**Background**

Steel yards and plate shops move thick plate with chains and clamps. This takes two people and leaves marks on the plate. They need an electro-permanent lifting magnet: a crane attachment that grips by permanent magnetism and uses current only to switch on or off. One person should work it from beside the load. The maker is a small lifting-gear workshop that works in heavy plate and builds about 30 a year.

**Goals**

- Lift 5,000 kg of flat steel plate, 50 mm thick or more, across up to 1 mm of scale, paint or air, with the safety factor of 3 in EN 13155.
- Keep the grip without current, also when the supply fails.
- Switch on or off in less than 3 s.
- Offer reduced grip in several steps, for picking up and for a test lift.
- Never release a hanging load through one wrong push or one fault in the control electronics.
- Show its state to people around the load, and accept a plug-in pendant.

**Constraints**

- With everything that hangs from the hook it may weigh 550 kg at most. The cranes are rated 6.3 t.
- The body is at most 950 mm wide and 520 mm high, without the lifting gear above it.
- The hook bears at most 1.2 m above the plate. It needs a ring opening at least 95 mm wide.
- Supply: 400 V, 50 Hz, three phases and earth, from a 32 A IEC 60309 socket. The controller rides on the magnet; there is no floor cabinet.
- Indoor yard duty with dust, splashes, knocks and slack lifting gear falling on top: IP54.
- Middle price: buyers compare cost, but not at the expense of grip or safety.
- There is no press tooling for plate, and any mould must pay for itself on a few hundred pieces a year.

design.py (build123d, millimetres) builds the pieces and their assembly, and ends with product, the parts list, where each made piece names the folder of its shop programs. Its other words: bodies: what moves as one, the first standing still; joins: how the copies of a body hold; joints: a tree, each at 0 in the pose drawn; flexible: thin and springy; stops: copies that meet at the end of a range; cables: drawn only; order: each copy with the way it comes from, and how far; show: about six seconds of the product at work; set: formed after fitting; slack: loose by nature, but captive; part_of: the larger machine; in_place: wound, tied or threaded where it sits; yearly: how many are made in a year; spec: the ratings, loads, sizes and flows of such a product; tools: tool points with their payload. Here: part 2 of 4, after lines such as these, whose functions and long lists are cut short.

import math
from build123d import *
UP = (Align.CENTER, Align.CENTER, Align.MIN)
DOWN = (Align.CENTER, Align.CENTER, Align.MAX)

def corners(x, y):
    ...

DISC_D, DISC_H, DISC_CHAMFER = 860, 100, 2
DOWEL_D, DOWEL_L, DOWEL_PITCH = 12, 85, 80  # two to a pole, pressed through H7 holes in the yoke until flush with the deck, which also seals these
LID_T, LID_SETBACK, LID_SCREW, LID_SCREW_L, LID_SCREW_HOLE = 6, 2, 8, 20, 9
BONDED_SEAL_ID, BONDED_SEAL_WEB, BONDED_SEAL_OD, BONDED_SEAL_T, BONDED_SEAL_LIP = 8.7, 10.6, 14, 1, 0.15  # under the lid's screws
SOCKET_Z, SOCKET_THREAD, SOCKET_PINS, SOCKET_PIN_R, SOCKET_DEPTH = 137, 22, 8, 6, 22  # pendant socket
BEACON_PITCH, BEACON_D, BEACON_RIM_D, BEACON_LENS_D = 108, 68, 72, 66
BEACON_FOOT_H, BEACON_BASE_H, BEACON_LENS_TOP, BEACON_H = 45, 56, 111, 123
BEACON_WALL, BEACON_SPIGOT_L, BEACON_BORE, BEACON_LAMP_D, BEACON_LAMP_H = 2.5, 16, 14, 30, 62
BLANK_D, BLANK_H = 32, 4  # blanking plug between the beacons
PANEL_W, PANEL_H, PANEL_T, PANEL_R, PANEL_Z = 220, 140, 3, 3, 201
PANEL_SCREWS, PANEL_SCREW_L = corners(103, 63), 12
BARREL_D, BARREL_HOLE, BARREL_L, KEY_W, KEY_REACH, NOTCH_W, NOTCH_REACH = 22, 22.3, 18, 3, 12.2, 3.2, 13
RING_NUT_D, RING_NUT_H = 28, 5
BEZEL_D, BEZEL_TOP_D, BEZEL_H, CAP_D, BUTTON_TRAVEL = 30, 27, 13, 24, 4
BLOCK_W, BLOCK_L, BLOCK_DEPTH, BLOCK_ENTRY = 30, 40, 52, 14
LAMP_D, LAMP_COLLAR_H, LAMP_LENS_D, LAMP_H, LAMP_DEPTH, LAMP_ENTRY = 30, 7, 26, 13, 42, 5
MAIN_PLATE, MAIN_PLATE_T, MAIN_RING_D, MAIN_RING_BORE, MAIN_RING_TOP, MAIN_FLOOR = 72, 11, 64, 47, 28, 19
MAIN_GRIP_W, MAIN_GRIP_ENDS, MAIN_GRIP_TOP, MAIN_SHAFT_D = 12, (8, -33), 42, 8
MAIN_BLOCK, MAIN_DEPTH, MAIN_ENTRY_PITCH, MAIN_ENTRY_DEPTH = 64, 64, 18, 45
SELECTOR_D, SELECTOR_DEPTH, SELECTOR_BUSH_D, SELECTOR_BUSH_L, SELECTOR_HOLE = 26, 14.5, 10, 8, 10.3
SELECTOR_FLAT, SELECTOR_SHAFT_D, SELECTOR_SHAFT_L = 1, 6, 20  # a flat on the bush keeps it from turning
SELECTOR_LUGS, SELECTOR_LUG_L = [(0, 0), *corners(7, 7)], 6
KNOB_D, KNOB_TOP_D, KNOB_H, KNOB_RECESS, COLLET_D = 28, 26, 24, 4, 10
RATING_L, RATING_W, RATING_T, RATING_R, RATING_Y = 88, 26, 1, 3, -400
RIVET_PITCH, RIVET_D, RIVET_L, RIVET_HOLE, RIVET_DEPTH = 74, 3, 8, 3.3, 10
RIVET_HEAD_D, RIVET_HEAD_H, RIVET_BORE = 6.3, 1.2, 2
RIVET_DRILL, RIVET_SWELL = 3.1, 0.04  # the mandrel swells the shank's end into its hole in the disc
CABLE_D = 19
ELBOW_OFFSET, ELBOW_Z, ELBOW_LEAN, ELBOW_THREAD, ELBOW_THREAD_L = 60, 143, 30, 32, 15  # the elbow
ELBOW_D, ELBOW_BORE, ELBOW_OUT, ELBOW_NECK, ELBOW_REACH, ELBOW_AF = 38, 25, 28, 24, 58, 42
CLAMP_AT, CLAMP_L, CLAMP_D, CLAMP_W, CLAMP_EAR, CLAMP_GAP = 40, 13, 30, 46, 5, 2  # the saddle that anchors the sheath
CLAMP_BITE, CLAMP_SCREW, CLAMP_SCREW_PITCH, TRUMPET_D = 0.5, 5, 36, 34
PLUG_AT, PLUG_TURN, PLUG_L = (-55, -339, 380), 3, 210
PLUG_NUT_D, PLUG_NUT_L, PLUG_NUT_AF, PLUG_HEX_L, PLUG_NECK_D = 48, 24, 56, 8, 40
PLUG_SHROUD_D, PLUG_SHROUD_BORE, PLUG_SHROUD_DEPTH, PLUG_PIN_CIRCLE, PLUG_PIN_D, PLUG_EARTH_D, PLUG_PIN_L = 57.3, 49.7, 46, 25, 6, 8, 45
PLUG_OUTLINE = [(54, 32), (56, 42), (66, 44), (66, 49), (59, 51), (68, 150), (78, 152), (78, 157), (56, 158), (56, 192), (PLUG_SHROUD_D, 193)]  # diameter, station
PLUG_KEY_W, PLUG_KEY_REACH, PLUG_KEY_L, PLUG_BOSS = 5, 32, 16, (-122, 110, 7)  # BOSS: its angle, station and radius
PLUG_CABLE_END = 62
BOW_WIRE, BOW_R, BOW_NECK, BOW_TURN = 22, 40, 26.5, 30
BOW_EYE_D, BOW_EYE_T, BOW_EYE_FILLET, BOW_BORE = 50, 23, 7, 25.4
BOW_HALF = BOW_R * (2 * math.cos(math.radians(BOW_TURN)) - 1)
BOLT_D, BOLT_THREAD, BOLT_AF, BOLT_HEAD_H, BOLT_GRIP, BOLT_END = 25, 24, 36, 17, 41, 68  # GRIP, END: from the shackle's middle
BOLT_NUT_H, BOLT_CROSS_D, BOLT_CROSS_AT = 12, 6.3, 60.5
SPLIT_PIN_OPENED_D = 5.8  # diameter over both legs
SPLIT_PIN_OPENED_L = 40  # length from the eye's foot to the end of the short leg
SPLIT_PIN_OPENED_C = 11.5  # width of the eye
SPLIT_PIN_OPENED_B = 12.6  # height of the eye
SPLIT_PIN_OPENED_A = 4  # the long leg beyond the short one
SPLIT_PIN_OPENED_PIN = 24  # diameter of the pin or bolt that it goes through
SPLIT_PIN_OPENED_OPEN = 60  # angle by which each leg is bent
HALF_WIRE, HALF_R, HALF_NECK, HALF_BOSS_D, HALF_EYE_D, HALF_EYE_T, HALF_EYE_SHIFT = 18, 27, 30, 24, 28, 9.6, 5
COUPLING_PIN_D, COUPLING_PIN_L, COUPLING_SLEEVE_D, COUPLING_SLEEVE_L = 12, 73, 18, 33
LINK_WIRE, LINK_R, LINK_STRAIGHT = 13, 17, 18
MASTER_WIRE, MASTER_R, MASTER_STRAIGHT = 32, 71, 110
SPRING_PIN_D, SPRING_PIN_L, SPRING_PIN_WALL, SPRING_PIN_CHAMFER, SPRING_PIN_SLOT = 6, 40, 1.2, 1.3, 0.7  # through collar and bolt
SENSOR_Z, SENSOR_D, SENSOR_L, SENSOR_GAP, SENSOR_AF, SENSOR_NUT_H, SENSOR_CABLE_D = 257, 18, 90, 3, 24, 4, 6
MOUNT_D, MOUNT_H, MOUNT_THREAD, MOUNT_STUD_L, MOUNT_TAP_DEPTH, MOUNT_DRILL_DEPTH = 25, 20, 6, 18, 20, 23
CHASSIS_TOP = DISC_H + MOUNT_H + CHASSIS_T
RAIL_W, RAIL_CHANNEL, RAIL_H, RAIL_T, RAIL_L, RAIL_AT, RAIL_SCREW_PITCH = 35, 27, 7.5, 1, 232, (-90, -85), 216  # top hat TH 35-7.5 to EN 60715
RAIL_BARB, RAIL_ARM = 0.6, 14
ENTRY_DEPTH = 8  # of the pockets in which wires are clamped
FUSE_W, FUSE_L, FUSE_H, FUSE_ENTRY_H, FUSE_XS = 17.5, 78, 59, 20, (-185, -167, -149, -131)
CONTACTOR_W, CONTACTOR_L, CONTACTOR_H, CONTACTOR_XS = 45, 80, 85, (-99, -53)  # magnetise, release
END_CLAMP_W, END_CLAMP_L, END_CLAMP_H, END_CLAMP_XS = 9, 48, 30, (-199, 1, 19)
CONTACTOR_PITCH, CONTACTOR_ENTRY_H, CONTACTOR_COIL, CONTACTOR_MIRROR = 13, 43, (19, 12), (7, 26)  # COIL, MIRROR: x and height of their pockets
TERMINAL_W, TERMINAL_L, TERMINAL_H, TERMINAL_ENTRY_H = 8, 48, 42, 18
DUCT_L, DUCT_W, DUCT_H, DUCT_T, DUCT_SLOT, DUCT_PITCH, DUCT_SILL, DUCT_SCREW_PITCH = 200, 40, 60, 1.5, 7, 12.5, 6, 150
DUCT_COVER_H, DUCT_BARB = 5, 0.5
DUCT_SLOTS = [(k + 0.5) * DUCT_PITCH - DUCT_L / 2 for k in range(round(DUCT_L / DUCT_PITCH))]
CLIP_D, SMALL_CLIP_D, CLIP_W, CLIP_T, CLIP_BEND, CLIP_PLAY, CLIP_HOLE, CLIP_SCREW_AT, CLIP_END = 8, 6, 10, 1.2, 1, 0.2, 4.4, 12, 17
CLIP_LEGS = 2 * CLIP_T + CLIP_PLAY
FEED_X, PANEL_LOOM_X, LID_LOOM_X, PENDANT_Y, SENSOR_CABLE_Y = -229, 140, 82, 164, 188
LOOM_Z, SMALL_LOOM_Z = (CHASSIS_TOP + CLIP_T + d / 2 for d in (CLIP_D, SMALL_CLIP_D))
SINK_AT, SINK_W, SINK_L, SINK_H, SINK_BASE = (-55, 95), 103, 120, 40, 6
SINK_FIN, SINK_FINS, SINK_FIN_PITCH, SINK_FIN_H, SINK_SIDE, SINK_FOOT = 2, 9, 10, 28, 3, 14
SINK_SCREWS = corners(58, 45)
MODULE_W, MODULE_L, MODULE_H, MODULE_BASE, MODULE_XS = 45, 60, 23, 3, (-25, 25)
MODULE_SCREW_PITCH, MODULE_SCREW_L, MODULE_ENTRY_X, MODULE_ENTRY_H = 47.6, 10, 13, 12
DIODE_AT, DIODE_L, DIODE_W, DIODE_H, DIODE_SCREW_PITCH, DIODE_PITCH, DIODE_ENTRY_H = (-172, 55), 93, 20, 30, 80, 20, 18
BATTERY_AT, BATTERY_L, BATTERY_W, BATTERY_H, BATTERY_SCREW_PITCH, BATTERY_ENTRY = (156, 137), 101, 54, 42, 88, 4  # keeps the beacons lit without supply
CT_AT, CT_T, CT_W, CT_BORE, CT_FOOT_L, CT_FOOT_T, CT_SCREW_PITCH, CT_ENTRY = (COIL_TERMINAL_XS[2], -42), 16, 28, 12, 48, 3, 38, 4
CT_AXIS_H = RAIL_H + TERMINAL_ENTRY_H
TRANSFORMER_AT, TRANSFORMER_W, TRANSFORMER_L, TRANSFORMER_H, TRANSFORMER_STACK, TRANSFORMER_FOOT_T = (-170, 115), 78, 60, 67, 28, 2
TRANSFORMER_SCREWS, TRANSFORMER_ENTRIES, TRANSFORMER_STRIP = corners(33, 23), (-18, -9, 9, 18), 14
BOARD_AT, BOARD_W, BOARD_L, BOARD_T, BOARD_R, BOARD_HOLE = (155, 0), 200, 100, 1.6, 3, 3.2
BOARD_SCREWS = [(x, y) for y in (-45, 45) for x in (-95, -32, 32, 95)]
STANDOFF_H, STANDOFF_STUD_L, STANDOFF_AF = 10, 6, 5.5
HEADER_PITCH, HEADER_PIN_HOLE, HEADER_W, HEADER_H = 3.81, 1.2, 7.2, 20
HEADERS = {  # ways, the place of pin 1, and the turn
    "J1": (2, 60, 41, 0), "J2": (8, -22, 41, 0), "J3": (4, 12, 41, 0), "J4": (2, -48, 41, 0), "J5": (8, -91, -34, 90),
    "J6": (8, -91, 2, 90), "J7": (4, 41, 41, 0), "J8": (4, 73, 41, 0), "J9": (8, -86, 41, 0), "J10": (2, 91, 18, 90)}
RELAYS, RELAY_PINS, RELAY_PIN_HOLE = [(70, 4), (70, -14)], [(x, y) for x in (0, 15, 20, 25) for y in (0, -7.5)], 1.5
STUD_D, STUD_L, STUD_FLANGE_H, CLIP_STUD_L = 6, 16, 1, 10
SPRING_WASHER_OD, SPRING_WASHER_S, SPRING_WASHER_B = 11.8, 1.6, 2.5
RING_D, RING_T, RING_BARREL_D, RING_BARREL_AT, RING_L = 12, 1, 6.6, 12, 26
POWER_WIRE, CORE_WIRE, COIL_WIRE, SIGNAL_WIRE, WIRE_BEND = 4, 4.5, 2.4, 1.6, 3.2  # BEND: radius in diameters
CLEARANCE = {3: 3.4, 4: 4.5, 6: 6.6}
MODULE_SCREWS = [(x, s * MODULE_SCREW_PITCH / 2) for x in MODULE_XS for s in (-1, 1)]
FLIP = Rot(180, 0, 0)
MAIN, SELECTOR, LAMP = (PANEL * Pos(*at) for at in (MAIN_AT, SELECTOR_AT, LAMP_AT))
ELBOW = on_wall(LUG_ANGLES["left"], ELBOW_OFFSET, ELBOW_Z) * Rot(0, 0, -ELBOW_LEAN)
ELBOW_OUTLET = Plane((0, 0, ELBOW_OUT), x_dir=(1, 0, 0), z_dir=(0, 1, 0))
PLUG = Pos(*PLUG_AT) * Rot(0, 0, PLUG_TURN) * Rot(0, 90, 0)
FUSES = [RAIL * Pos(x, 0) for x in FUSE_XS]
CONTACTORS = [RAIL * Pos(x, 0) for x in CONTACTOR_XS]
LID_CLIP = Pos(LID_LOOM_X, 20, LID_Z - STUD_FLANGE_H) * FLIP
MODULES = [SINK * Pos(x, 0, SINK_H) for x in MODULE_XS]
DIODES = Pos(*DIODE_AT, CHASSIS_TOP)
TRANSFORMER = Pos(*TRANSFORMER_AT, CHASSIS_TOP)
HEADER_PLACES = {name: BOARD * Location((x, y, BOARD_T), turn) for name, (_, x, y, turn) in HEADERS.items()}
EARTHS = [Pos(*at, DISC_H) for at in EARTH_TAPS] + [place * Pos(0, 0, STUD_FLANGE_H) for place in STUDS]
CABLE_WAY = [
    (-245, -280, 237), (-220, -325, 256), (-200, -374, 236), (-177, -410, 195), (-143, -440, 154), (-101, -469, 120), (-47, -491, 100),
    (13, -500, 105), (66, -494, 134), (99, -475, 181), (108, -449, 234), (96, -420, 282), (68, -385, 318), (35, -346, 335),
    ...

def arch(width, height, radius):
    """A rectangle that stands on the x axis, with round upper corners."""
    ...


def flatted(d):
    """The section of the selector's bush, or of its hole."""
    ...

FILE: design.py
def sink_section():
    """The extruded profile: a table on two feet, with fins that hang under it."""
    side, under = SINK_W / 2, SINK_H - SINK_BASE
    with BuildSketch() as section:
        Rectangle(SINK_W, SINK_H, align=(Align.CENTER, Align.MIN))
        Rectangle(2 * (side + SINK_FOOT), SINK_SIDE, align=(Align.CENTER, Align.MIN))
        Rectangle(2 * (side - SINK_SIDE), under, align=(Align.CENTER, Align.MIN), mode=Mode.SUBTRACT)
        with Locations((0, under)), GridLocations(SINK_FIN_PITCH, 0, SINK_FINS, 1):
            Rectangle(SINK_FIN, SINK_FIN_H, align=(Align.CENTER, Align.MAX))
    return section.sketch


def make_heat_sink():
    with BuildPart() as sink:
        extrude(Plane.XZ * sink_section(), SINK_L / 2, both=True)
        with Locations(*SINK_SCREWS):
            Hole(CLEARANCE[4] / 2)
        with Locations(*MODULE_SCREWS):
            Hole(4 / 2)
    return sink.part


def make_logic_board():
    with BuildPart() as board:
        with BuildSketch():
            RectangleRounded(BOARD_W, BOARD_L, BOARD_R)
            with Locations(*BOARD_SCREWS):
                Circle(BOARD_HOLE / 2, mode=Mode.SUBTRACT)
            with Locations(*[Location((x, y), turn) * Pos(n * HEADER_PITCH, 0) for ways, x, y, turn in HEADERS.values() for n in range(ways)]):
                Circle(HEADER_PIN_HOLE / 2, mode=Mode.SUBTRACT)
            with Locations(*RELAYS), Locations(*RELAY_PINS):
                Circle(RELAY_PIN_HOLE / 2, mode=Mode.SUBTRACT)
        extrude(amount=BOARD_T)
    return board.part


def make_header(ways):
    """An upright board header with its keyed screw plug; pin 1 at the origin."""
    span = (ways - 1) * HEADER_PITCH
    with BuildPart() as header:
        with Locations((span / 2, 0)):
            Box(span + 5.2, HEADER_W, HEADER_H / 2, align=UP)
            Box(span + HEADER_PITCH, HEADER_W - 1, HEADER_H, align=UP)
            with GridLocations(HEADER_PITCH, 0, ways, 1):
                Box(0.8, 0.8, 3.4, align=DOWN)
                with Locations((0, 0, HEADER_H)):
                    Box(2.4, 3, ENTRY_DEPTH, align=DOWN, mode=Mode.SUBTRACT)
    return header.part


def make_din_rail():
    with BuildPart() as rail:
        with BuildSketch(Plane.YZ):
            Rectangle(RAIL_CHANNEL, RAIL_H, align=(Align.CENTER, Align.MIN))
            with Locations((0, RAIL_H)):
                Rectangle(RAIL_W, RAIL_T, align=(Align.CENTER, Align.MAX))
                Rectangle(RAIL_CHANNEL - 2 * RAIL_T, RAIL_H - RAIL_T, align=(Align.CENTER, Align.MAX), mode=Mode.SUBTRACT)
        extrude(amount=RAIL_L / 2, both=True)
        with GridLocations(RAIL_SCREW_PITCH, 0, 2, 1):
            Hole(CLEARANCE[4] / 2)
    return rail.part


def rail_device(width, length, height, shoulder, entries):
    """A case that clips round the rail's lips (z = 0). entries: x, side, height and width of each wire pocket; its screw lies above it."""
    with BuildPart() as case:
        with Locations((0, 0, -4)):
            Box(width, length, shoulder + 4, align=UP)
        Box(width, length - 4 * ENTRY_DEPTH if length > 60 else length / 3, height, align=UP)
        Box(width, RAIL_W, RAIL_T, align=DOWN, mode=Mode.SUBTRACT)
        with BuildSketch(Plane.YZ):  # two catches with lead-ins, each on a springy arm
            with Locations((0, -RAIL_T)):
                Trapezoid(RAIL_W + 1, 4 - RAIL_T, math.degrees(math.atan2(4 - RAIL_T, 0.5 + RAIL_BARB)), align=(Align.CENTER, Align.MAX))
            with Locations((0, -4)), GridLocations(RAIL_W + 5, 0, 2, 1):
                Rectangle(2, RAIL_ARM, align=(Align.CENTER, Align.MIN))
            with GridLocations(RAIL_W - 1, 0, 2, 1):
                Rectangle(1, RAIL_ARM - 4, align=(Align.CENTER, Align.MIN))
        extrude(amount=width / 2, both=True, mode=Mode.SUBTRACT)
        for x, side, z, across in entries:
            with Locations((x, side * length / 2, z)):
                Box(across, 2 * ENTRY_DEPTH, across + 3, mode=Mode.SUBTRACT)
            with Locations((x, side * (length / 2 - 6), shoulder)):
                Cylinder(across / 2 - 0.5, 4, align=DOWN, mode=Mode.SUBTRACT)
    return case.part


def make_fuse_holder():
    return rail_device(FUSE_W, FUSE_L, FUSE_H, 2 * FUSE_ENTRY_H, [(0, side, FUSE_ENTRY_H, 8) for side in (-1, 1)])


def make_contactor():
    poles = [(n * CONTACTOR_PITCH, side, CONTACTOR_ENTRY_H, 8) for n in (-1, 0, 1) for side in (-1, 1)]
    return rail_device(CONTACTOR_W, CONTACTOR_L, CONTACTOR_H, 65, poles + [(s * x, 1, z, 4) for x, z in (CONTACTOR_COIL, CONTACTOR_MIRROR) for s in (-1, 1)])


def make_terminal():
    return rail_device(TERMINAL_W, TERMINAL_L, TERMINAL_H, 2 * TERMINAL_ENTRY_H, [(0, side, TERMINAL_ENTRY_H, 6) for side in (-1, 1)])


def make_end_clamp():
    return rail_device(END_CLAMP_W, END_CLAMP_L, END_CLAMP_H, END_CLAMP_H - 10, [])


def make_thyristor_module():
    with BuildPart() as module:
        with BuildSketch():
            RectangleRounded(MODULE_W, MODULE_L, 2)
        extrude(amount=MODULE_H)
        with GridLocations(0, MODULE_SCREW_PITCH, 1, 2):
            Hole(CLEARANCE[4] / 2)
            with Locations((0, 0, MODULE_BASE)):
                Box(10, 13, MODULE_H, align=UP, mode=Mode.SUBTRACT)
        with Locations(*[(x, y, MODULE_ENTRY_H) for x, y in corners(MODULE_ENTRY_X, MODULE_L / 2)]):  # mains in front, trigger behind
            Box(8, 2 * ENTRY_DEPTH, 7, mode=Mode.SUBTRACT)
        with Locations(*[(x, y, MODULE_H) for x, y in corners(MODULE_ENTRY_X, MODULE_L / 2 - 6)]):
            Cylinder(3.5, 3, align=DOWN, mode=Mode.SUBTRACT)
    return module.part


def make_diode_module():
    with BuildPart() as module:
        Box(DIODE_L, DIODE_W, MODULE_BASE, align=UP)
        Box(DIODE_SCREW_PITCH - 12, DIODE_W, DIODE_H, align=UP)
        with GridLocations(DIODE_SCREW_PITCH, 0, 2, 1):
            Hole(CLEARANCE[4] / 2)
        with GridLocations(DIODE_PITCH, 0, 3, 1):  # anode, cathode, and the point between the two diodes
            with Locations((0, -DIODE_W / 2, DIODE_ENTRY_H)):
                Box(8, 2 * ENTRY_DEPTH, 11, mode=Mode.SUBTRACT)
            with Locations((0, -4, DIODE_H)):
                Cylinder(4, 3, align=DOWN, mode=Mode.SUBTRACT)
    return module.part


def make_battery():
    with BuildPart() as battery:
        Box(BATTERY_L, BATTERY_W, MODULE_BASE, align=UP)
        Box(BATTERY_SCREW_PITCH - 12, BATTERY_W, BATTERY_H, align=UP)
        with GridLocations(BATTERY_SCREW_PITCH, 0, 2, 1):
            Hole(CLEARANCE[4] / 2)
        with Locations((0, 0, BATTERY_H)), GridLocations(2 * BATTERY_ENTRY, 0, 2, 1):
            Box(3, 3, ENTRY_DEPTH, align=DOWN, mode=Mode.SUBTRACT)
    return battery.part


def make_wiring_duct():
    with BuildPart() as duct:
        with BuildSketch(Plane.YZ):
            Rectangle(DUCT_W, DUCT_H, align=(Align.CENTER, Align.MIN))
            with Locations((0, DUCT_H - DUCT_COVER_H / 2)):  # the beads that the cover snaps over
                Trapezoid(DUCT_W + 2 * DUCT_BARB, DUCT_COVER_H / 2, math.degrees(math.atan2(DUCT_COVER_H / 2, DUCT_BARB)), align=(Align.CENTER, Align.MIN))
            with Locations((0, DUCT_T)):
                Rectangle(DUCT_W - 2 * DUCT_T, DUCT_H, align=(Align.CENTER, Align.MIN), mode=Mode.SUBTRACT)
        extrude(amount=DUCT_L / 2, both=True)
        with Locations(*[(x, 0, DUCT_SILL) for x in DUCT_SLOTS]):
            Box(DUCT_SLOT, 2 * DUCT_W, DUCT_H, align=UP, mode=Mode.SUBTRACT)
        with GridLocations(DUCT_SCREW_PITCH, 0, 2, 1):
            Hole(CLEARANCE[4] / 2)
    return duct.part


def make_duct_cover():
    with BuildPart() as cover:
        with BuildSketch(Plane.YZ):
            with Locations((0, DUCT_H + DUCT_T)):
                Rectangle(DUCT_W + 2 * (DUCT_BARB + 1), DUCT_COVER_H + DUCT_T, align=(Align.CENTER, Align.MAX))
            with Locations((0, DUCT_H)):
                Rectangle(DUCT_W + 2 * DUCT_BARB, DUCT_COVER_H / 2, align=(Align.CENTER, Align.MAX), mode=Mode.SUBTRACT)
            with Locations((0, DUCT_H - DUCT_COVER_H)):  # its barbs, each with a lead-in
                Trapezoid(DUCT_W + 3 * DUCT_BARB, DUCT_COVER_H / 2, math.degrees(math.atan2(DUCT_COVER_H / 2, 1.5 * DUCT_BARB)), align=(Align.CENTER, Align.MIN), mode=Mode.SUBTRACT)
        extrude(amount=DUCT_L / 2, both=True)
    return cover.part


def make_cable_clip(d):
    """A band round the loom, which runs along y; its two legs lie on each other under the screw."""
    loop, axis, bend, upper = (d + CLIP_T) / 2, d / 2 + CLIP_T, CLIP_BEND + CLIP_T / 2, CLIP_LEGS - CLIP_T / 2
    fall = math.asin((axis - upper - bend) / (loop + bend))
    knee = (loop + bend) * math.cos(fall)
    with BuildPart() as clip:
        with BuildLine(Plane.XZ) as path:
            Line((CLIP_END, CLIP_T / 2), (0, CLIP_T / 2))
            CenterArc((0, axis), loop, -90, -270 - math.degrees(fall))
            CenterArc((knee, upper + bend), bend, 180 - math.degrees(fall), 90 + math.degrees(fall))
            Line((knee, upper), (CLIP_END, upper))
        with BuildSketch(Plane((CLIP_END, 0, CLIP_T / 2), x_dir=(0, 1, 0), z_dir=(-1, 0, 0))) as band:
            Rectangle(CLIP_W, CLIP_T)
        sweep(band.sketch, path.line)
        with Locations((CLIP_SCREW_AT, 0)):
            Hole(CLIP_HOLE / 2)
        fillet(clip.edges().filter_by(Axis.Z).group_by(Axis.X)[-1], 0.4 * CLIP_W)
    return clip.part


def make_current_transformer():
    with BuildPart() as ring:
        Box(CT_T, CT_FOOT_L, CT_FOOT_T, align=UP)
        extrude(Plane.YZ * arch(CT_W, CT_AXIS_H + CT_W / 2, 8), CT_T / 2, both=True)
        with Locations(Plane.YZ * Pos(0, CT_AXIS_H)):
            Hole(CT_BORE / 2)
        with GridLocations(0, CT_SCREW_PITCH, 1, 2):
            Hole(CLEARANCE[4] / 2)
        with Locations((0, 0, CT_AXIS_H + CT_W / 2)), GridLocations(0, 2 * CT_ENTRY, 1, 2):
            Box(3, 3, ENTRY_DEPTH, align=DOWN, mode=Mode.SUBTRACT)
    return ring.part


def make_control_transformer():
    with BuildPart() as transformer:
        Box(TRANSFORMER_W, TRANSFORMER_L, TRANSFORMER_FOOT_T, align=UP)
        Box(TRANSFORMER_W, TRANSFORMER_STACK, TRANSFORMER_H, align=UP)
        with BuildSketch(Plane.XY.offset(TRANSFORMER_H / 5)):  # the windings
            RectangleRounded(TRANSFORMER_W * 2 / 3, TRANSFORMER_L - 4, 10)
        extrude(amount=TRANSFORMER_H * 3 / 5)
        with Locations((0, 0, TRANSFORMER_H)):
            Box(50, 2 * ENTRY_DEPTH, TRANSFORMER_STRIP, align=UP)
        with Locations(*[(x, 0, TRANSFORMER_H + TRANSFORMER_STRIP / 2) for x in TRANSFORMER_ENTRIES]):
            Box(5, ENTRY_DEPTH, 5, align=(Align.CENTER, Align.MAX, Align.CENTER), mode=Mode.SUBTRACT)
        with Locations(*TRANSFORMER_SCREWS):
            Hole(CLEARANCE[4] / 2)
    return transformer.part


def make_rubber_mount():
    with BuildPart() as mount:
        Cylinder(MOUNT_D / 2, MOUNT_H, align=UP)
        with Locations((0, 0, MOUNT_H / 2)):
            Cylinder(MOUNT_THREAD / 2, MOUNT_H + 2 * MOUNT_STUD_L)
    return mount.part


def make_ring_terminal():
    with BuildPart() as terminal:
        with BuildSketch():
            Circle(RING_D / 2)
            Rectangle(RING_BARREL_AT + 1, 4, align=(Align.MIN, Align.CENTER))
            Circle(CLEARANCE[STUD_D] / 2, mode=Mode.SUBTRACT)
        extrude(amount=RING_T)
        with Locations(Plane.YZ.offset(RING_L) * Pos(0, RING_BARREL_D / 2 + 0.2)):
            Cylinder(RING_BARREL_D / 2, RING_L - RING_BARREL_AT, align=DOWN)
            Hole(CORE_WIRE / 2 + 0.1, ENTRY_DEPTH)
    return terminal.part


# ---- Panel devices: z = 0 is the panel's front


def keyed_barrel():
    with BuildPart() as barrel:
        Cylinder(BARREL_D / 2, BARREL_L, align=DOWN)
        Box(KEY_W, KEY_REACH, PANEL_T - 0.4, align=(Align.CENTER, Align.MIN, Align.MAX))
    return barrel.part


def make_button_bezel():
    with BuildPart() as bezel:
        Cone(BEZEL_D / 2, BEZEL_TOP_D / 2, BEZEL_H, align=UP)
        fillet(bezel.edges().sort_by(Axis.Z)[-1], 0.8)
        add(keyed_barrel())
        with Locations((0, 0, BEZEL_H)):
            Hole(CAP_D / 2 + 0.15, BEZEL_H - 1)
    return bezel.part


def make_button_cap():
    with BuildPart() as cap:
        with Locations((0, 0, BEZEL_H)):
            Cylinder(CAP_D / 2, BEZEL_H - 1 - BUTTON_TRAVEL, align=DOWN)
            fillet(cap.edges().sort_by(Axis.Z)[-1], 0.6)
            Torus(CAP_D / 2 - 2.2, 0.4, mode=Mode.SUBTRACT)
    return cap.part


def make_contact_block():
    with BuildPart() as block:
        with BuildSketch(Plane.XY.offset(4 - BARREL_L)):  # the collar that clips on the barrel
            RectangleRounded(BLOCK_W, BLOCK_L, 2)
        extrude(amount=-10)
        with Locations((0, 0, -BLOCK_DEPTH)):
            Box(10, BLOCK_L - 2, BLOCK_DEPTH - BARREL_L - 6, align=UP)
            with GridLocations(0, 2 * BLOCK_ENTRY, 1, 2):
                Cylinder(2, ENTRY_DEPTH, align=UP, mode=Mode.SUBTRACT)
        Cylinder(BARREL_D / 2, BARREL_L, align=DOWN, mode=Mode.SUBTRACT)
    return block.part


def make_ring_nut():
    with BuildPart() as nut:
        with BuildSketch():
            Circle(RING_NUT_D / 2)
            with PolarLocations(RING_NUT_D / 2, 12):
                Circle(1, mode=Mode.SUBTRACT)
            Circle(BARREL_D / 2, mode=Mode.SUBTRACT)
        extrude(amount=-RING_NUT_H)
    return nut.part


def make_lamp_body():
    with BuildPart() as body:
        Cylinder(LAMP_D / 2, LAMP_COLLAR_H, align=UP)
        fillet(body.edges().sort_by(Axis.Z)[-1], 1)
        Cylinder(BARREL_D / 2, LAMP_DEPTH, align=DOWN)
        with Locations((0, 0, -LAMP_DEPTH)), GridLocations(2 * LAMP_ENTRY, 0, 2, 1):
            Cylinder(2, ENTRY_DEPTH, align=UP, mode=Mode.SUBTRACT)
    return body.part


def make_lamp_lens():
    with BuildPart() as lens:
        with Locations((0, 0, LAMP_COLLAR_H)):
            Cylinder(LAMP_LENS_D / 2, LAMP_H - LAMP_COLLAR_H, align=UP)
        fillet(lens.edges().sort_by(Axis.Z)[-1], 2.5)
    return lens.part


def make_main_switch_plate():
    with BuildPart() as plate:
        with BuildSketch():
            RectangleRounded(MAIN_PLATE, MAIN_PLATE, 4)
        extrude(amount=MAIN_PLATE_T)
        fillet(plate.edges().group_by(Axis.Z)[-1], 1.5)
        add(keyed_barrel())
        Hole(MAIN_SHAFT_D / 2 + 0.1)
    return plate.part


def make_main_switch_knob():
    top, tail = MAIN_GRIP_ENDS
    with BuildPart() as knob:
        with Locations((0, 0, MAIN_RING_TOP)):
            Cylinder(MAIN_RING_D / 2, MAIN_RING_TOP - MAIN_PLATE_T - 0.3, align=DOWN)
            with PolarLocations(MAIN_RING_D / 2 + 8, 8):  # finger scallops
                Cylinder(11, MAIN_RING_TOP - MAIN_FLOOR + 2, align=DOWN, mode=Mode.SUBTRACT)
            fillet(knob.faces().sort_by(Axis.Z)[-1].edges(), 1.5)
            Hole(MAIN_RING_BORE / 2, MAIN_RING_TOP - MAIN_FLOOR)
        with Locations((0, MAIN_RING_BORE / 2 - 7, MAIN_FLOOR)):  # the window that tells ON from OFF
            Box(MAIN_GRIP_W + 2, 9, 2, align=DOWN, mode=Mode.SUBTRACT)
        with Locations((0, 0, MAIN_FLOOR)), PolarLocations(MAIN_RING_BORE / 2 - 1.5, 2, start_angle=210, angular_range=240):  # slots for padlocks
            Box(2, 9, 5, align=DOWN, mode=Mode.SUBTRACT)
        with Locations((0, MAIN_RING_D / 2 - 1, MAIN_FLOOR - 2)):
            Box(7, 1.5, 3, align=DOWN, mode=Mode.SUBTRACT)
        with BuildSketch(Plane.YZ):
            Polygon((tail, MAIN_FLOOR), (top, MAIN_FLOOR), (top, MAIN_GRIP_TOP - 5), (top - 5, MAIN_GRIP_TOP), (tail, MAIN_GRIP_TOP - 3), align=None)
        extrude(amount=MAIN_GRIP_W / 2, both=True)
        with Locations((0, (top + tail) / 2, MAIN_GRIP_TOP)):
            Hole(3, 8)
        with Locations((0, 0, MAIN_FLOOR)):
            Cylinder(MAIN_SHAFT_D / 2, MAIN_FLOOR + BARREL_L - 1, align=DOWN)
    return knob.part


def make_main_switch_block():
    with BuildPart() as block:
        with BuildSketch(Plane.XY.offset(4 - BARREL_L)):
            RectangleRounded(MAIN_BLOCK, MAIN_BLOCK, 4)
        extrude(amount=BARREL_L - 4 - MAIN_DEPTH)
        Cylinder(BARREL_D / 2, BARREL_L, align=DOWN, mode=Mode.SUBTRACT)
        with Locations((0, 0, -MAIN_ENTRY_DEPTH)), GridLocations(MAIN_ENTRY_PITCH, MAIN_BLOCK, 3, 2):
            Box(8, 2 * ENTRY_DEPTH, 9, mode=Mode.SUBTRACT)
        with Locations((0, 0, -MAIN_DEPTH)), GridLocations(MAIN_ENTRY_PITCH, MAIN_BLOCK - 12, 3, 2):
            Cylinder(3.5, 6, align=UP, mode=Mode.SUBTRACT)
    return block.part


def make_selector_body():
    """z = 0 is the panel's back."""
    with BuildPart() as body:
        Cylinder(SELECTOR_D / 2, SELECTOR_DEPTH, align=DOWN)
        extrude(flatted(SELECTOR_BUSH_D), SELECTOR_BUSH_L)
        with Locations((0, 0, -SELECTOR_DEPTH)), Locations(*SELECTOR_LUGS):
            Box(2, 0.5, SELECTOR_LUG_L, align=DOWN)
        with Locations((0, 0, SELECTOR_BUSH_L)):
            Hole(SELECTOR_SHAFT_D / 2 + 0.05, 1.5 * SELECTOR_BUSH_L)
    return body.part


def make_selector_shaft():
    with BuildPart() as shaft:
        with Locations((0, 0, SELECTOR_SHAFT_L)):
            Cylinder(SELECTOR_SHAFT_D / 2, SELECTOR_SHAFT_L + SELECTOR_BUSH_L / 2, align=DOWN)
            with Locations((0, SELECTOR_SHAFT_D / 2)):  # the flat for the knob
                Box(SELECTOR_SHAFT_D, 3, 10, align=DOWN, mode=Mode.SUBTRACT)
    return shaft.part


def make_selector_knob():
    with BuildPart() as knob:
        with Locations((0, 0, 1)):
            Cone(KNOB_D / 2, KNOB_TOP_D / 2, KNOB_H - 1, align=UP)
        with PolarLocations(KNOB_D / 2 + 0.4, 10):  # flutes
            Cylinder(1.8, KNOB_H, align=UP, mode=Mode.SUBTRACT)
        Cylinder(9.5, SELECTOR_BUSH_L - 1, align=UP, mode=Mode.SUBTRACT)  # room for bush and nut
        with Locations((0, 0, KNOB_H)):
            CounterBoreHole(COLLET_D / 2 - 1, KNOB_TOP_D / 2 - 2, KNOB_RECESS)
    return knob.part


def make_knob_collet():
    with BuildPart() as collet:
        with Locations((0, 0, KNOB_H - KNOB_RECESS)):
            Cylinder(COLLET_D / 2 - 1, KNOB_H - KNOB_RECESS - SELECTOR_BUSH_L, align=DOWN)
            Cylinder(COLLET_D / 2, KNOB_RECESS - 1, align=UP)
        chamfer(collet.edges().sort_by(Axis.Z)[-1], 0.6)
        add(make_selector_shaft().moved(Pos(0, 0, -PANEL_T)), mode=Mode.SUBTRACT)
        Hole(1.6)
    return collet.part


# ---- Beacons, glands, socket, sensor and plug


def make_beacon_base():
    with BuildPart() as base:
        Cylinder(BEACON_D / 2, BEACON_FOOT_H, align=UP)
        with Locations((0, 0, BEACON_FOOT_H)):
            Cylinder(BEACON_RIM_D / 2, BEACON_BASE_H - BEACON_FOOT_H, align=UP)
        chamfer(base.edges().filter_by(GeomType.CIRCLE).group_by(SortBy.RADIUS)[-1], 1)
        Cylinder(BARREL_D / 2, BEACON_SPIGOT_L, align=DOWN)
        with Locations((0, 0, BEACON_BASE_H)):
            CounterBoreHole(BEACON_BORE / 2, BEACON_LENS_D / 2 - BEACON_WALL, BEACON_BASE_H - BEACON_FOOT_H)
    return base.part


def make_beacon_lamp():
    with BuildPart() as lamp:
        with Locations((0, 0, BEACON_FOOT_H)):
            Cylinder(BEACON_LAMP_D / 2, BEACON_LAMP_H, align=UP)
        fillet(lamp.edges().sort_by(Axis.Z)[-1], 8)
    return lamp.part


def make_beacon_lens():
    with BuildPart() as lens:
        with Locations((0, 0, BEACON_BASE_H)):
            Cylinder(BEACON_LENS_D / 2, BEACON_LENS_TOP - BEACON_BASE_H, align=UP)
        Hole(BEACON_LENS_D / 2 - BEACON_WALL)
    return lens.part


def make_beacon_cap():
    with BuildPart() as cap:
        with Locations((0, 0, BEACON_LENS_TOP)):
            Cylinder(BEACON_RIM_D / 2, BEACON_H - BEACON_LENS_TOP, align=UP)
            fillet(cap.edges().sort_by(Axis.Z)[-1], 3)
            Cylinder(BEACON_LENS_D / 2 - BEACON_WALL, BEACON_H - BEACON_LENS_TOP - BEACON_WALL, align=UP, mode=Mode.SUBTRACT)
    return cap.part


def make_blanking_plug():
    with BuildPart() as plug:
        Cylinder(BLANK_D / 2, BLANK_H, align=UP)
        fillet(plug.edges().sort_by(Axis.Z)[-1], 1.5)
        Cylinder(BARREL_D / 2, LID_T + RING_NUT_H + 2, align=DOWN)
    return plug.part


def make_elbow_gland():
    """z = 0 is the wall's outside; the cable leaves along +y."""
    with BuildPart() as elbow:
        with BuildSketch(Plane.XY.offset(ELBOW_OUT - ELBOW_NECK)):
            Circle(ELBOW_D / 2)
            Circle(ELBOW_BORE / 2, mode=Mode.SUBTRACT)
        revolve(axis=Axis((0, ELBOW_NECK, ELBOW_OUT - ELBOW_NECK), (-1, 0, 0)), revolution_arc=90)
        add(make_ring(ELBOW_BORE, ELBOW_AF, ELBOW_OUT - ELBOW_NECK))
        with Locations(FLIP):
            add(make_ring(ELBOW_BORE, ELBOW_THREAD, ELBOW_THREAD_L))
        with Locations(ELBOW_OUTLET.offset(ELBOW_NECK)):  # the nut with its seal
            add(make_nut(CABLE_D, ELBOW_AF, CLAMP_AT - ELBOW_NECK))
        with BuildSketch(ELBOW_OUTLET.offset(CLAMP_AT)):
            add(clamp_half())
        extrude(amount=CLAMP_L)
        with Locations(ELBOW_OUTLET.offset(CLAMP_AT + CLAMP_L)):  # the trumpet mouth
            Cone(CLAMP_D / 2, TRUMPET_D / 2, ELBOW_REACH - CLAMP_AT - CLAMP_L, align=UP)
            Cone(CABLE_D / 2, TRUMPET_D / 2 - 2, ELBOW_REACH - CLAMP_AT - CLAMP_L, align=UP, mode=Mode.SUBTRACT)
        with Locations((0, CLAMP_AT + CLAMP_L / 2, ELBOW_OUT)), GridLocations(CLAMP_SCREW_PITCH, 0, 2, 1):
            Hole(CLAMP_SCREW / 2, 2 * CLAMP_EAR)
    return elbow.part


def clamp_half():
    """The section of the clamp's seat or saddle; between them they are narrower than the cable."""
    with BuildSketch() as section:
        Circle(CLAMP_D / 2)
        Rectangle(CLAMP_W, CLAMP_GAP + 2 * CLAMP_EAR)
        Circle(CABLE_D / 2 - CLAMP_BITE, mode=Mode.SUBTRACT)
        split(bisect_by=Plane.ZX.offset(CLAMP_GAP / 2))
    return section.sketch


def make_cord_clamp():
    """The gland's saddle with its two screws."""
    with BuildPart() as saddle:
        with BuildSketch(ELBOW_OUTLET.offset(CLAMP_AT + 0.5)):
            add(clamp_half(), rotation=180)
        extrude(amount=CLAMP_L - 1)
        with Locations((0, CLAMP_AT + CLAMP_L / 2, ELBOW_OUT + CLAMP_GAP / 2 + CLAMP_EAR)), GridLocations(CLAMP_SCREW_PITCH, 0, 2, 1):
            add(make_socket_screw(CLAMP_SCREW, CLAMP_GAP + 2 * CLAMP_EAR + 2))
    return saddle.part


def dome_nut(af, height, bore):
    with BuildPart() as nut:
        Cylinder(af / 2 - 0.5, height, align=UP)
        fillet(nut.edges().sort_by(Axis.Z)[-1], af / 5)
        with BuildSketch():
            RegularPolygon(af / 2, 6, major_radius=False)
        extrude(amount=0.6 * height)
        Hole(bore / 2)
    return nut.part


def make_pendant_socket():
    with BuildPart() as socket:
        Cylinder(17, 4, align=UP)
        with BuildSketch(Plane.XY.offset(4)):  # its knurled cap
            Circle(15)
            with PolarLocations(15.5, 16):
                Circle(1.3, mode=Mode.SUBTRACT)
        extrude(amount=20)
        Cylinder(SOCKET_THREAD / 2, SOCKET_DEPTH, align=DOWN)
        with Locations((0, 0, -SOCKET_DEPTH)), PolarLocations(SOCKET_PIN_R, SOCKET_PINS):
            Cylinder(1.1, ENTRY_DEPTH, align=UP, mode=Mode.SUBTRACT)
    return socket.part


def make_proximity_switch():
    with BuildPart() as switch:
        Cylinder(SENSOR_D / 2, SENSOR_L, align=DOWN)
        chamfer(switch.edges().filter_by(GeomType.CIRCLE), 1)
    return switch.part

def make_plug_body():
    with BuildPart() as plug:
        with BuildSketch(Plane.XZ):
            Polygon((0, PLUG_NUT_L / 2), (PLUG_NECK_D / 2, PLUG_NUT_L / 2), (PLUG_NECK_D / 2, PLUG_NUT_L + PLUG_HEX_L),
                    *[(d / 2, z) for d, z in PLUG_OUTLINE], (PLUG_SHROUD_D / 2, PLUG_L), (0, PLUG_L), align=None)
        revolve(axis=Axis.Z)
        with Locations(Rot(0, 0, -45)):  # the key beside the earth pin, and the lug for the socket's lid
            with Locations((0, 0, PLUG_L)):
                Box(PLUG_KEY_REACH, PLUG_KEY_W, PLUG_KEY_L, align=(Align.MIN, Align.CENTER, Align.MAX))
            with Locations((36, 0, 157)):
                Box(14, 10, 8, align=DOWN)
        with Locations(Rot(0, 0, 185) * Pos(30, 0, 67)):  # the catch that locks the halves
            Box(12, 8, 10)
        with Locations(Rot(0, 0, PLUG_BOSS[0]) * Pos(28, 0, PLUG_BOSS[1])):  # a low round boss on the grip
            Sphere(PLUG_BOSS[2], rotation=(0, 90, 0))
        with Locations((0, 0, PLUG_L)):
            Hole(PLUG_SHROUD_BORE / 2, PLUG_SHROUD_DEPTH)
        Cylinder(CABLE_D / 2 + 0.2, PLUG_CABLE_END, align=UP, mode=Mode.SUBTRACT)
        with Locations((0, 0, PLUG_CABLE_END)):  # the wiring chamber
            Cone(25, 29, PLUG_L - PLUG_SHROUD_DEPTH - PLUG_CABLE_END - 20, align=UP, mode=Mode.SUBTRACT)
        add(make_plug_pins(), mode=Mode.SUBTRACT)
    return plug.part


def make_plug_pins():
    with BuildPart() as pins:
        for n, d in enumerate((PLUG_EARTH_D, PLUG_PIN_D, PLUG_PIN_D, PLUG_PIN_D)):
            with Locations(Rot(0, 0, 90 * n - 45) * Pos(PLUG_PIN_CIRCLE / 2, 0, PLUG_L - PLUG_SHROUD_DEPTH + PLUG_PIN_L)):
                Cylinder(d / 2, PLUG_PIN_L + 32, align=DOWN)
        fillet(pins.edges().group_by(Axis.Z)[-1], 1.5)
    return pins.part


def make_plug_nut():
    with BuildPart() as nut:
        Cylinder(PLUG_NUT_D / 2, PLUG_NUT_L, align=UP)
        fillet(nut.edges().sort_by(Axis.Z)[0], 3)
        with Locations((0, 0, PLUG_NUT_L)):
            with PolarLocations(PLUG_NUT_D / 2, 6):  # grip ribs
                Box(6, 3, PLUG_NUT_L - 3, align=DOWN)
            add(make_nut(PLUG_NECK_D, PLUG_NUT_AF, PLUG_HEX_L))
            Hole(PLUG_NECK_D / 2, PLUG_NUT_L / 2)
        Cone(PLUG_NUT_D / 2 - 6, CABLE_D / 2 + 3, 10, align=UP, mode=Mode.SUBTRACT)  # the trumpet mouth
        Hole(CABLE_D / 2)
    return nut.part


# ---- Sling: each element lies in its xy plane, along x


def make_shackle_bow():
    with BuildPart() as bow:
        with BuildLine() as path:
            arc = Line((BOW_EYE_D / 5, -BOW_HALF), (BOW_NECK, -BOW_HALF))
            for turn in (-BOW_TURN, 180 + 2 * BOW_TURN, -BOW_TURN):
                arc = JernArc(arc @ 1, arc % 1, BOW_R, turn)
            Line(arc @ 1, (BOW_EYE_D / 5, BOW_HALF))
        with BuildSketch(Plane.YZ.offset(BOW_EYE_D / 5)) as section:
            with Locations((-BOW_HALF, 0)):
                Circle(BOW_WIRE / 2)
        sweep(section.sketch, path.line)
        with Locations((0, BOW_HALF), (0, -BOW_HALF)):
            add(forged_eye(BOW_EYE_D, BOW_EYE_T, BOW_EYE_FILLET))
        with Locations(Plane.XZ):
            Hole(BOW_BORE / 2)
    return bow.part


def forged_eye(d, thickness, radius):
    with BuildPart() as eye:
        Cylinder(d / 2, thickness, rotation=(90, 0, 180))
        fillet(eye.edges().filter_by(GeomType.CIRCLE), radius)
    return eye.part


def make_shackle_bolt():
    with BuildPart() as bolt:
        with Locations((0, 0, BOLT_GRIP)):
            add(hexagon_head(BOLT_AF, BOLT_HEAD_H))
        Cylinder(BOLT_D / 2, 2 * BOLT_GRIP)
        Cylinder(BOLT_THREAD / 2, BOLT_END, align=DOWN)
        chamfer(bolt.edges().sort_by(Axis.Z)[0], 1.5)
        with Locations(Plane.YZ * Pos(0, -BOLT_CROSS_AT)):
            Hole(BOLT_CROSS_D / 2)
    return bolt.part


def make_split_pin_opened_pin():
    gap = 0.01 * SPLIT_PIN_OPENED_D  # half the play between the legs
    r = (SPLIT_PIN_OPENED_C - SPLIT_PIN_OPENED_D) / 2 + gap  # inside of the eye
    h = SPLIT_PIN_OPENED_B - SPLIT_PIN_OPENED_C / 2  # its centre
    r_foot = (h * h + gap * gap - r * r) / (2 * (r - gap))
    x, z = (r_foot + gap) * r / (r_foot + r), r_foot * h / (r_foot + r)
    with BuildPart() as pin:
        for side, length in ((1, SPLIT_PIN_OPENED_L + SPLIT_PIN_OPENED_A), (-1, SPLIT_PIN_OPENED_L)):
            with BuildSketch() as section:  # half-round wire, the flat inside
                Circle(SPLIT_PIN_OPENED_D / 2)
                with Locations((side * (gap - SPLIT_PIN_OPENED_D), 0)):
                    Rectangle(2 * SPLIT_PIN_OPENED_D, 2 * SPLIT_PIN_OPENED_D, mode=Mode.SUBTRACT)
            bend, turn = SPLIT_PIN_OPENED_D, math.radians(SPLIT_PIN_OPENED_OPEN)
            x_bent, z_bent = side * (gap + bend - bend * math.cos(turn)), -SPLIT_PIN_OPENED_PIN - bend * math.sin(turn)
            tail = length - SPLIT_PIN_OPENED_PIN - bend * turn
            with BuildLine(Plane.XZ) as leg:
                Line((side * gap, 0), (side * gap, -SPLIT_PIN_OPENED_PIN))
                TangentArc((side * gap, -SPLIT_PIN_OPENED_PIN), (x_bent, z_bent), tangent=(0, -1))
                Line((x_bent, z_bent), (x_bent + side * tail * math.sin(turn), z_bent - tail * math.cos(turn)))
            sweep(section.sketch, path=leg.line)
        with BuildLine(Plane.XZ) as eye_line:
            foot = TangentArc((-gap, 0), (-x, z), tangent=(0, 1))
            eye = TangentArc((-x, z), (x, z), tangent=foot % 1)
            TangentArc((x, z), (gap, 0), tangent=eye % 1)
        sweep(section.sketch, path=eye_line.line)
    return pin.part


def make_coupling_half():
    wire, boss, shoulder = HALF_WIRE / 2, HALF_BOSS_D / 2, HALF_EYE_D / 2 + 2
    with BuildPart() as half:
        for y in (HALF_R, -HALF_R):
            with BuildSketch():
                Polygon((4, y), (HALF_NECK, y), (HALF_NECK, y + wire), (shoulder + 8, y + wire), (shoulder, y + boss), (4, y + boss), align=None)
            revolve(axis=Axis((0, y, 0), (1, 0, 0)))
        with Locations(*[(0, y + s * (HALF_EYE_SHIFT + HALF_EYE_T / 2 + 2)) for y in (HALF_R, -HALF_R) for s in (-1, 1)]):  # forged flat on both sides
            Box(2 * HALF_NECK, 4, HALF_EYE_D, mode=Mode.SUBTRACT)
        with BuildSketch(Plane.YZ.offset(HALF_NECK)):
            with Locations((HALF_R, 0)):
                Circle(wire)
        revolve(axis=Axis((HALF_NECK, 0, 0), (0, 0, -1)), revolution_arc=180)
        with Locations((0, HALF_R - HALF_EYE_SHIFT), (0, -HALF_R - HALF_EYE_SHIFT)):  # room for the other half's eyes
            Box(2 * shoulder - 2, HALF_EYE_T + 0.8, HALF_EYE_D, mode=Mode.SUBTRACT)
        with Locations((0, HALF_R + HALF_EYE_SHIFT), (0, -HALF_R + HALF_EYE_SHIFT)):
            add(forged_eye(HALF_EYE_D, HALF_EYE_T, 4))
        with Locations(Plane.XZ):
            Hole(COUPLING_PIN_D / 2 + 0.15)
    return half.part


def make_coupling_pin():
    """The load pin in its locking sleeve."""
    with BuildPart() as pin:
        Cylinder(COUPLING_PIN_D / 2, COUPLING_PIN_L, rotation=(90, 0, 0))
        Cylinder(COUPLING_SLEEVE_D / 2, COUPLING_SLEEVE_L, rotation=(90, 0, 0))
        chamfer(pin.edges().filter_by(GeomType.CIRCLE).group_by(Axis.Y)[0] + pin.edges().filter_by(GeomType.CIRCLE).group_by(Axis.Y)[-1], 1)
    return pin.part


def oval_link(wire, radius, straight):
    with BuildPart() as link:
        with BuildSketch(Plane.YZ.offset(straight / 2)):
            with Locations((radius, 0)):
                Circle(wire / 2)
        revolve(axis=Axis((straight / 2, 0, 0), (0, 0, -1)), revolution_arc=180)
        mirror(about=Plane.YZ)
        with GridLocations(0, 2 * radius, 1, 2):
            Cylinder(wire / 2, straight, rotation=(0, 90, 0))
    return link.part


def make_chain_link():
    return oval_link(LINK_WIRE, LINK_R, LINK_STRAIGHT)


def make_master_link():
    return oval_link(MASTER_WIRE, MASTER_R, MASTER_STRAIGHT)


# ---- Fasteners


def hexagon_head(af, height):
    with BuildPart() as head:
        Cylinder(0.58 * af, height, align=UP)
        chamfer(head.edges().filter_by(GeomType.CIRCLE), min(0.06 * af, height / 4))
        with BuildSketch():
            RegularPolygon(af / 2, 6, major_radius=False)
        extrude(amount=height, mode=Mode.INTERSECT)
    return head.part


def make_nut(d, af, height):
    with BuildPart() as nut:
        add(hexagon_head(af, height))
        Hole(d / 2)
    return nut.part


def make_lock_nut():
    with BuildPart() as nut:
        add(hexagon_head(10, 5.2))
        with Locations((0, 0, 5.2)):  # the collar with the nylon ring
            Cone(4.7, 4, 1.8, align=UP)
        Hole(MOUNT_THREAD / 2)
    return nut.part


def make_ring(bore, outside, thickness):
    with BuildPart() as ring:
        Cylinder(outside / 2, thickness, align=UP)
        Hole(bore / 2)
    return ring.part


def make_spring_washer():
    with BuildPart() as washer:
        add(make_ring(SPRING_WASHER_OD - 2 * SPRING_WASHER_B, SPRING_WASHER_OD, SPRING_WASHER_S))
        with Locations(Location((SPRING_WASHER_OD / 2, 0, SPRING_WASHER_S / 2), (30, 0, 0))):  # the slanting split
            Box(SPRING_WASHER_OD / 2, 0.4, 4 * SPRING_WASHER_S, mode=Mode.SUBTRACT)
    return washer.part


def make_bonded_seal_lip():
    r, w, t, lip = BONDED_SEAL_ID / 2, BONDED_SEAL_WEB / 2, BONDED_SEAL_T, BONDED_SEAL_LIP
    with BuildPart() as seal:
        with BuildSketch(Plane.XZ):  # highest near the bore, sloping to the steel
            Polygon((r, 0.3 * t), (r + (w - r) / 4, -lip), ((r + w) / 2, -lip), (w, 0), (w, t), ((r + w) / 2, t + lip), (r + (w - r) / 4, t + lip), (r, 0.7 * t), align=None)
        revolve(axis=Axis.Z)
    return seal.part


def screw(d, length, head_d, head_h, rounding, key):
    with BuildPart() as part:
        Cylinder(head_d / 2, head_h, align=UP)
        fillet(part.edges().sort_by(Axis.Z)[-1], rounding)
        Cylinder(d / 2, length, align=DOWN)
        chamfer(part.edges().sort_by(Axis.Z)[0], min(0.12 * d, 0.6))
        with BuildSketch(Plane.XY.offset(head_h)):
            RegularPolygon(key / 2, 6, major_radius=False)
        extrude(amount=-0.55 * head_h, mode=Mode.SUBTRACT)
    return part.part


def make_socket_screw(d, length):
    head_d, key = {3: (5.5, 2.5), 4: (7, 3), 5: (8.5, 4), 6: (10, 5), 8: (13, 6), 12: (18, 10)}[d]
    return screw(d, length, head_d, d, d / 10, key)


def make_button_screw():
    return screw(4, PANEL_SCREW_L, 7.6, 2.2, 1.9, 2.5)


def make_spring_pin():
    with BuildPart() as pin:
        Cylinder(SPRING_PIN_D / 2, SPRING_PIN_L, align=DOWN)
        chamfer(pin.edges().filter_by(GeomType.CIRCLE), SPRING_PIN_CHAMFER, SPRING_PIN_WALL / 2)
        Hole(SPRING_PIN_D / 2 - SPRING_PIN_WALL)
        with Locations((0, -SPRING_PIN_D / 2)):
            Box(SPRING_PIN_SLOT, SPRING_PIN_D, SPRING_PIN_L, align=DOWN, mode=Mode.SUBTRACT)
    return pin.part


def make_dowel():
    with BuildPart() as pin:
        Cylinder(DOWEL_D / 2, DOWEL_L, align=UP)
        chamfer(pin.edges().filter_by(GeomType.CIRCLE), DOWEL_D / 10)
    return pin.part


def make_blind_rivet():
    with BuildPart() as rivet:
        Cylinder(RIVET_HEAD_D / 2, RIVET_HEAD_H, align=UP)
        fillet(rivet.edges().sort_by(Axis.Z)[-1], RIVET_HEAD_H - 0.1)
        Cylinder(RIVET_D / 2, RIVET_L, align=DOWN)
        with Locations((0, 0, -RIVET_L)):
            Cylinder((RIVET_DRILL + RIVET_SWELL) / 2, RIVET_L - 2 * RATING_T, align=UP)
        chamfer(rivet.edges().sort_by(Axis.Z)[0], 0.4)
        Hole(RIVET_BORE / 2, RIVET_L / 2)
    return rivet.part


def make_weld_stud(d, length):
    with BuildPart() as stud:
        Cylinder(d / 2 + 0.75, STUD_FLANGE_H, align=UP)
        Cylinder(d / 2, length, align=UP)
        chamfer(stud.edges().sort_by(Axis.Z)[-1], d / 10)
    return stud.part


def make_standoff():
    with BuildPart() as standoff:
        add(hexagon_head(STANDOFF_AF, STANDOFF_H))
        Cylinder(3 / 2, STANDOFF_STUD_L, align=DOWN)
        with Locations((0, 0, STANDOFF_H)):
            Hole(3 / 2, STANDOFF_STUD_L)
    return standoff.part


# ---- Wiring


PHASES = ("brown", "black", "grey")
# The middle lines of the looms. That of the lid hangs between its two clips in a loop, well inside the flange, so that the lid can be set aside
PANEL_LOOM = [(PANEL_LOOM_X, y, z) for y, z in ((-118, 165), (-145, LOOM_Z), (-195, LOOM_Z), (-232, PANEL_Z))] + [(100, -232, PANEL_Z)]
PENDANT_LOOM = [(58, DUCT_L / 2, SMALL_LOOM_Z + 4), (58, PENDANT_Y, SMALL_LOOM_Z), (-222, PENDANT_Y, SMALL_LOOM_Z)]
LID_LOOM = [(LID_LOOM_X, y, LID_CLIP.position.Z - CLIP_T - CLIP_D / 2) for y in (-10, 60)] + [(190, 60, 250), (190, -70, 230), (LID_LOOM_X, -70, 225)]
LID_LOOM += [(LID_LOOM_X, y, z) for y, z in ((165, 205), (165, LOOM_Z), (DUCT_L / 2 - 5, LOOM_Z))]


def heading(place, way):
    return (place * Pos(*way)).position - place.position


def port(place, at, way):
    """The point at which a wire is clamped, and the way in which it leaves."""
    return (place * Pos(*at)).position, heading(place, way)


def cable(d, finish, points, ways):
    return {"d": d, "finish": finish, "through": [["body", [round(v, 2) for v in p], [round(v, 3) for v in w.normalized()]] for p, w in zip(points, ways)]}


def wire(d, colour, *bends):
    """Straight runs from the first point to the last, bent round at each point between."""
    bends = [Vector(p) for p in bends]
    runs = [(b - a).normalized() for a, b in zip(bends, bends[1:])]
    points, ways = [bends[0]], [runs[0]]
    for bend, before, after in zip(bends[1:], runs, runs[1:]):
        reach = WIRE_BEND * d * math.tan(math.radians(before.get_angle(after)) / 2)
        if reach > 0.2:
            points += [bend - before * reach, bend + after * reach]
            ways += [before, after]
    return cable(d, f"{colour} plastic", points + [bends[-1]], ways + [runs[-1]])


def stub(end, length=ENTRY_DEPTH + 1):
    """A wire's first two bends, straight out of its port."""
    point, way = end
    return [point, point + way * length]


def rise(end, height):
    """The same for a port that looks up, to so far over the chassis."""
    return stub(end, CHASSIS_TOP + height - end[0].Z)


def into(duct, bends, lane=0):
    """Leads a wire on through the duct's nearest slot, to a lane inside."""
    at = (duct.inverse() * Pos(bends[-1])).position
    slot = min(DUCT_SLOTS, key=lambda x: abs(x - at.X))
    return [*bends, *[(duct * Pos(slot, y, at.Z)).position for y in (math.copysign(DUCT_W / 2 + 1, at.Y), lane)]]


def along(duct, a, b, lane=0):
    """Joins two wire ends in a duct; between slots that face each other the wire goes straight across."""
    first, last = into(duct, a, lane), into(duct, b, lane)
    if math.hypot(first[-1].X - last[-1].X, first[-1].Y - last[-1].Y) < 2.5 * DUCT_PITCH:
        first, last = first[:-1], last[:-1]
    return first + last[::-1]


def abreast(line, across, up):
    """The bends of a wire that keeps its seat in a loom, beside the loom's middle line."""
    line = [Vector(p) for p in line]
    runs = [(b - a).normalized() for a, b in zip(line, line[1:])]
    side = runs[0].cross(Vector(0, 0, 1)).normalized()
    seat = side * across + side.cross(runs[0]) * up
    bends = [line[0] + seat]
    for bend, before, after in zip(line[1:], runs, runs[1:]):
        mitre = seat - before * (seat.dot(before + after) / before.dot(before + after))
        bends.append(bend + mitre)
        seat = mitre - after * mitre.dot(after)
    return bends + [line[-1] + seat]


def loom(line):
    """Ways for 20 signal wires: one in the middle, and two rings round it."""
    seats = [(0, 0)] + [(r * SIGNAL_WIRE, 2 * math.pi * k / count) for r, count in ((1.15, 7), (2, 12)) for k in range(count)]
    return [abreast(line, r * math.cos(a), r * math.sin(a)) for r, a in seats]


def rail_port(place, length, side, height, x=0):
    return stub(port(place, (x, side * (length / 2 - ENTRY_DEPTH), height), (0, side, 0)))


def fuse(n, side, lift=0):
    return rail_port(FUSES[n], FUSE_L, side, FUSE_ENTRY_H + lift)


def contactor(k, pole, side, lift=0):
    return rail_port(CONTACTORS[k], CONTACTOR_L, side, CONTACTOR_ENTRY_H + lift, (pole - 1) * CONTACTOR_PITCH)


def terminal(place, side, x=0):
    return rail_port(place, TERMINAL_L, side, TERMINAL_ENTRY_H, x)


def module(n, across, side):
    return rail_port(MODULES[n], MODULE_L, side, MODULE_ENTRY_H, across * MODULE_ENTRY_X)


def diode(n, lift=0):
    return rail_port(DIODES, DIODE_W, -1, DIODE_ENTRY_H + lift, (n - 1) * DIODE_PITCH)


def main_switch(n, side):
    return port(MAIN, ((n - 1) * MAIN_ENTRY_PITCH, side * (MAIN_BLOCK / 2 - ENTRY_DEPTH), -MAIN_ENTRY_DEPTH), (0, side, 0))


def transformer(n):
    """Out of its strip, and down over the diodes to the height of the duct's slots."""
    bends = stub(port(TRANSFORMER, (TRANSFORMER_ENTRIES[n], 0, TRANSFORMER_H + TRANSFORMER_STRIP / 2), (0, -1, 0)), 40)
    return [*bends, bends[-1] + (0, -40, -30)]


def pin(header, n, height):
    return rise(port(HEADER_PLACES[header], (n * HEADER_PITCH, 0, HEADER_H - ENTRY_DEPTH), (0, 0, 1)), height)


def earth(n, length):
    return stub(port(EARTHS[n], (RING_L - ENTRY_DEPTH, 0, RING_BARREL_D / 2 + 0.2), (1, 0, 0)), length)


def supply_cable():
    (start, out), (end, inward) = port(ELBOW, (0, ELBOW_NECK, ELBOW_OUT), (0, 1, 0)), port(PLUG, (0, 0, PLUG_CABLE_END), (0, 0, 1))
    lay = [start + out * (ELBOW_REACH - ELBOW_NECK), *map(Vector, CABLE_WAY), Vector(PLUG_AT)]
    ways = [(c - b).normalized() + (b - a).normalized() for a, b, c in zip(lay, lay[1:], lay[2:])]
    supply = cable(CABLE_D, "#55534f rubber", [start, *lay, end], [out, out, *ways, inward, inward])
    for point in supply["through"][-2:]:
        point[0] = "plug"
    return supply


def supply_cores():
    """From the sheath's end through the elbow. The earth core is the longest and lies in a loop, so that it is the last to come taut."""
    wires, core = [], 3.3
    for n, ((x, y), colour) in enumerate(zip(corners(core, core), ("green", *PHASES))):
        bends = [(ELBOW * Pos(*at)).position for at in ((x, ELBOW_NECK, ELBOW_OUT + y), (x, -y, ELBOW_OUT + y), (x, -y, -38 - x))]
        if n:
            end = main_switch(n - 1, -1)[0]
            wires.append(wire(CORE_WIRE, colour, *bends, (end.X, end.Y, bends[-1].Z - 5 * n), end))
        else:
            ring = earth(0, 55)
            wires.append(wire(CORE_WIRE, colour, *bends, *[(x, ring[1].Y - 35, DISC_H + 8) for x in (-165, ring[1].X)], *ring[::-1]))
    return wires
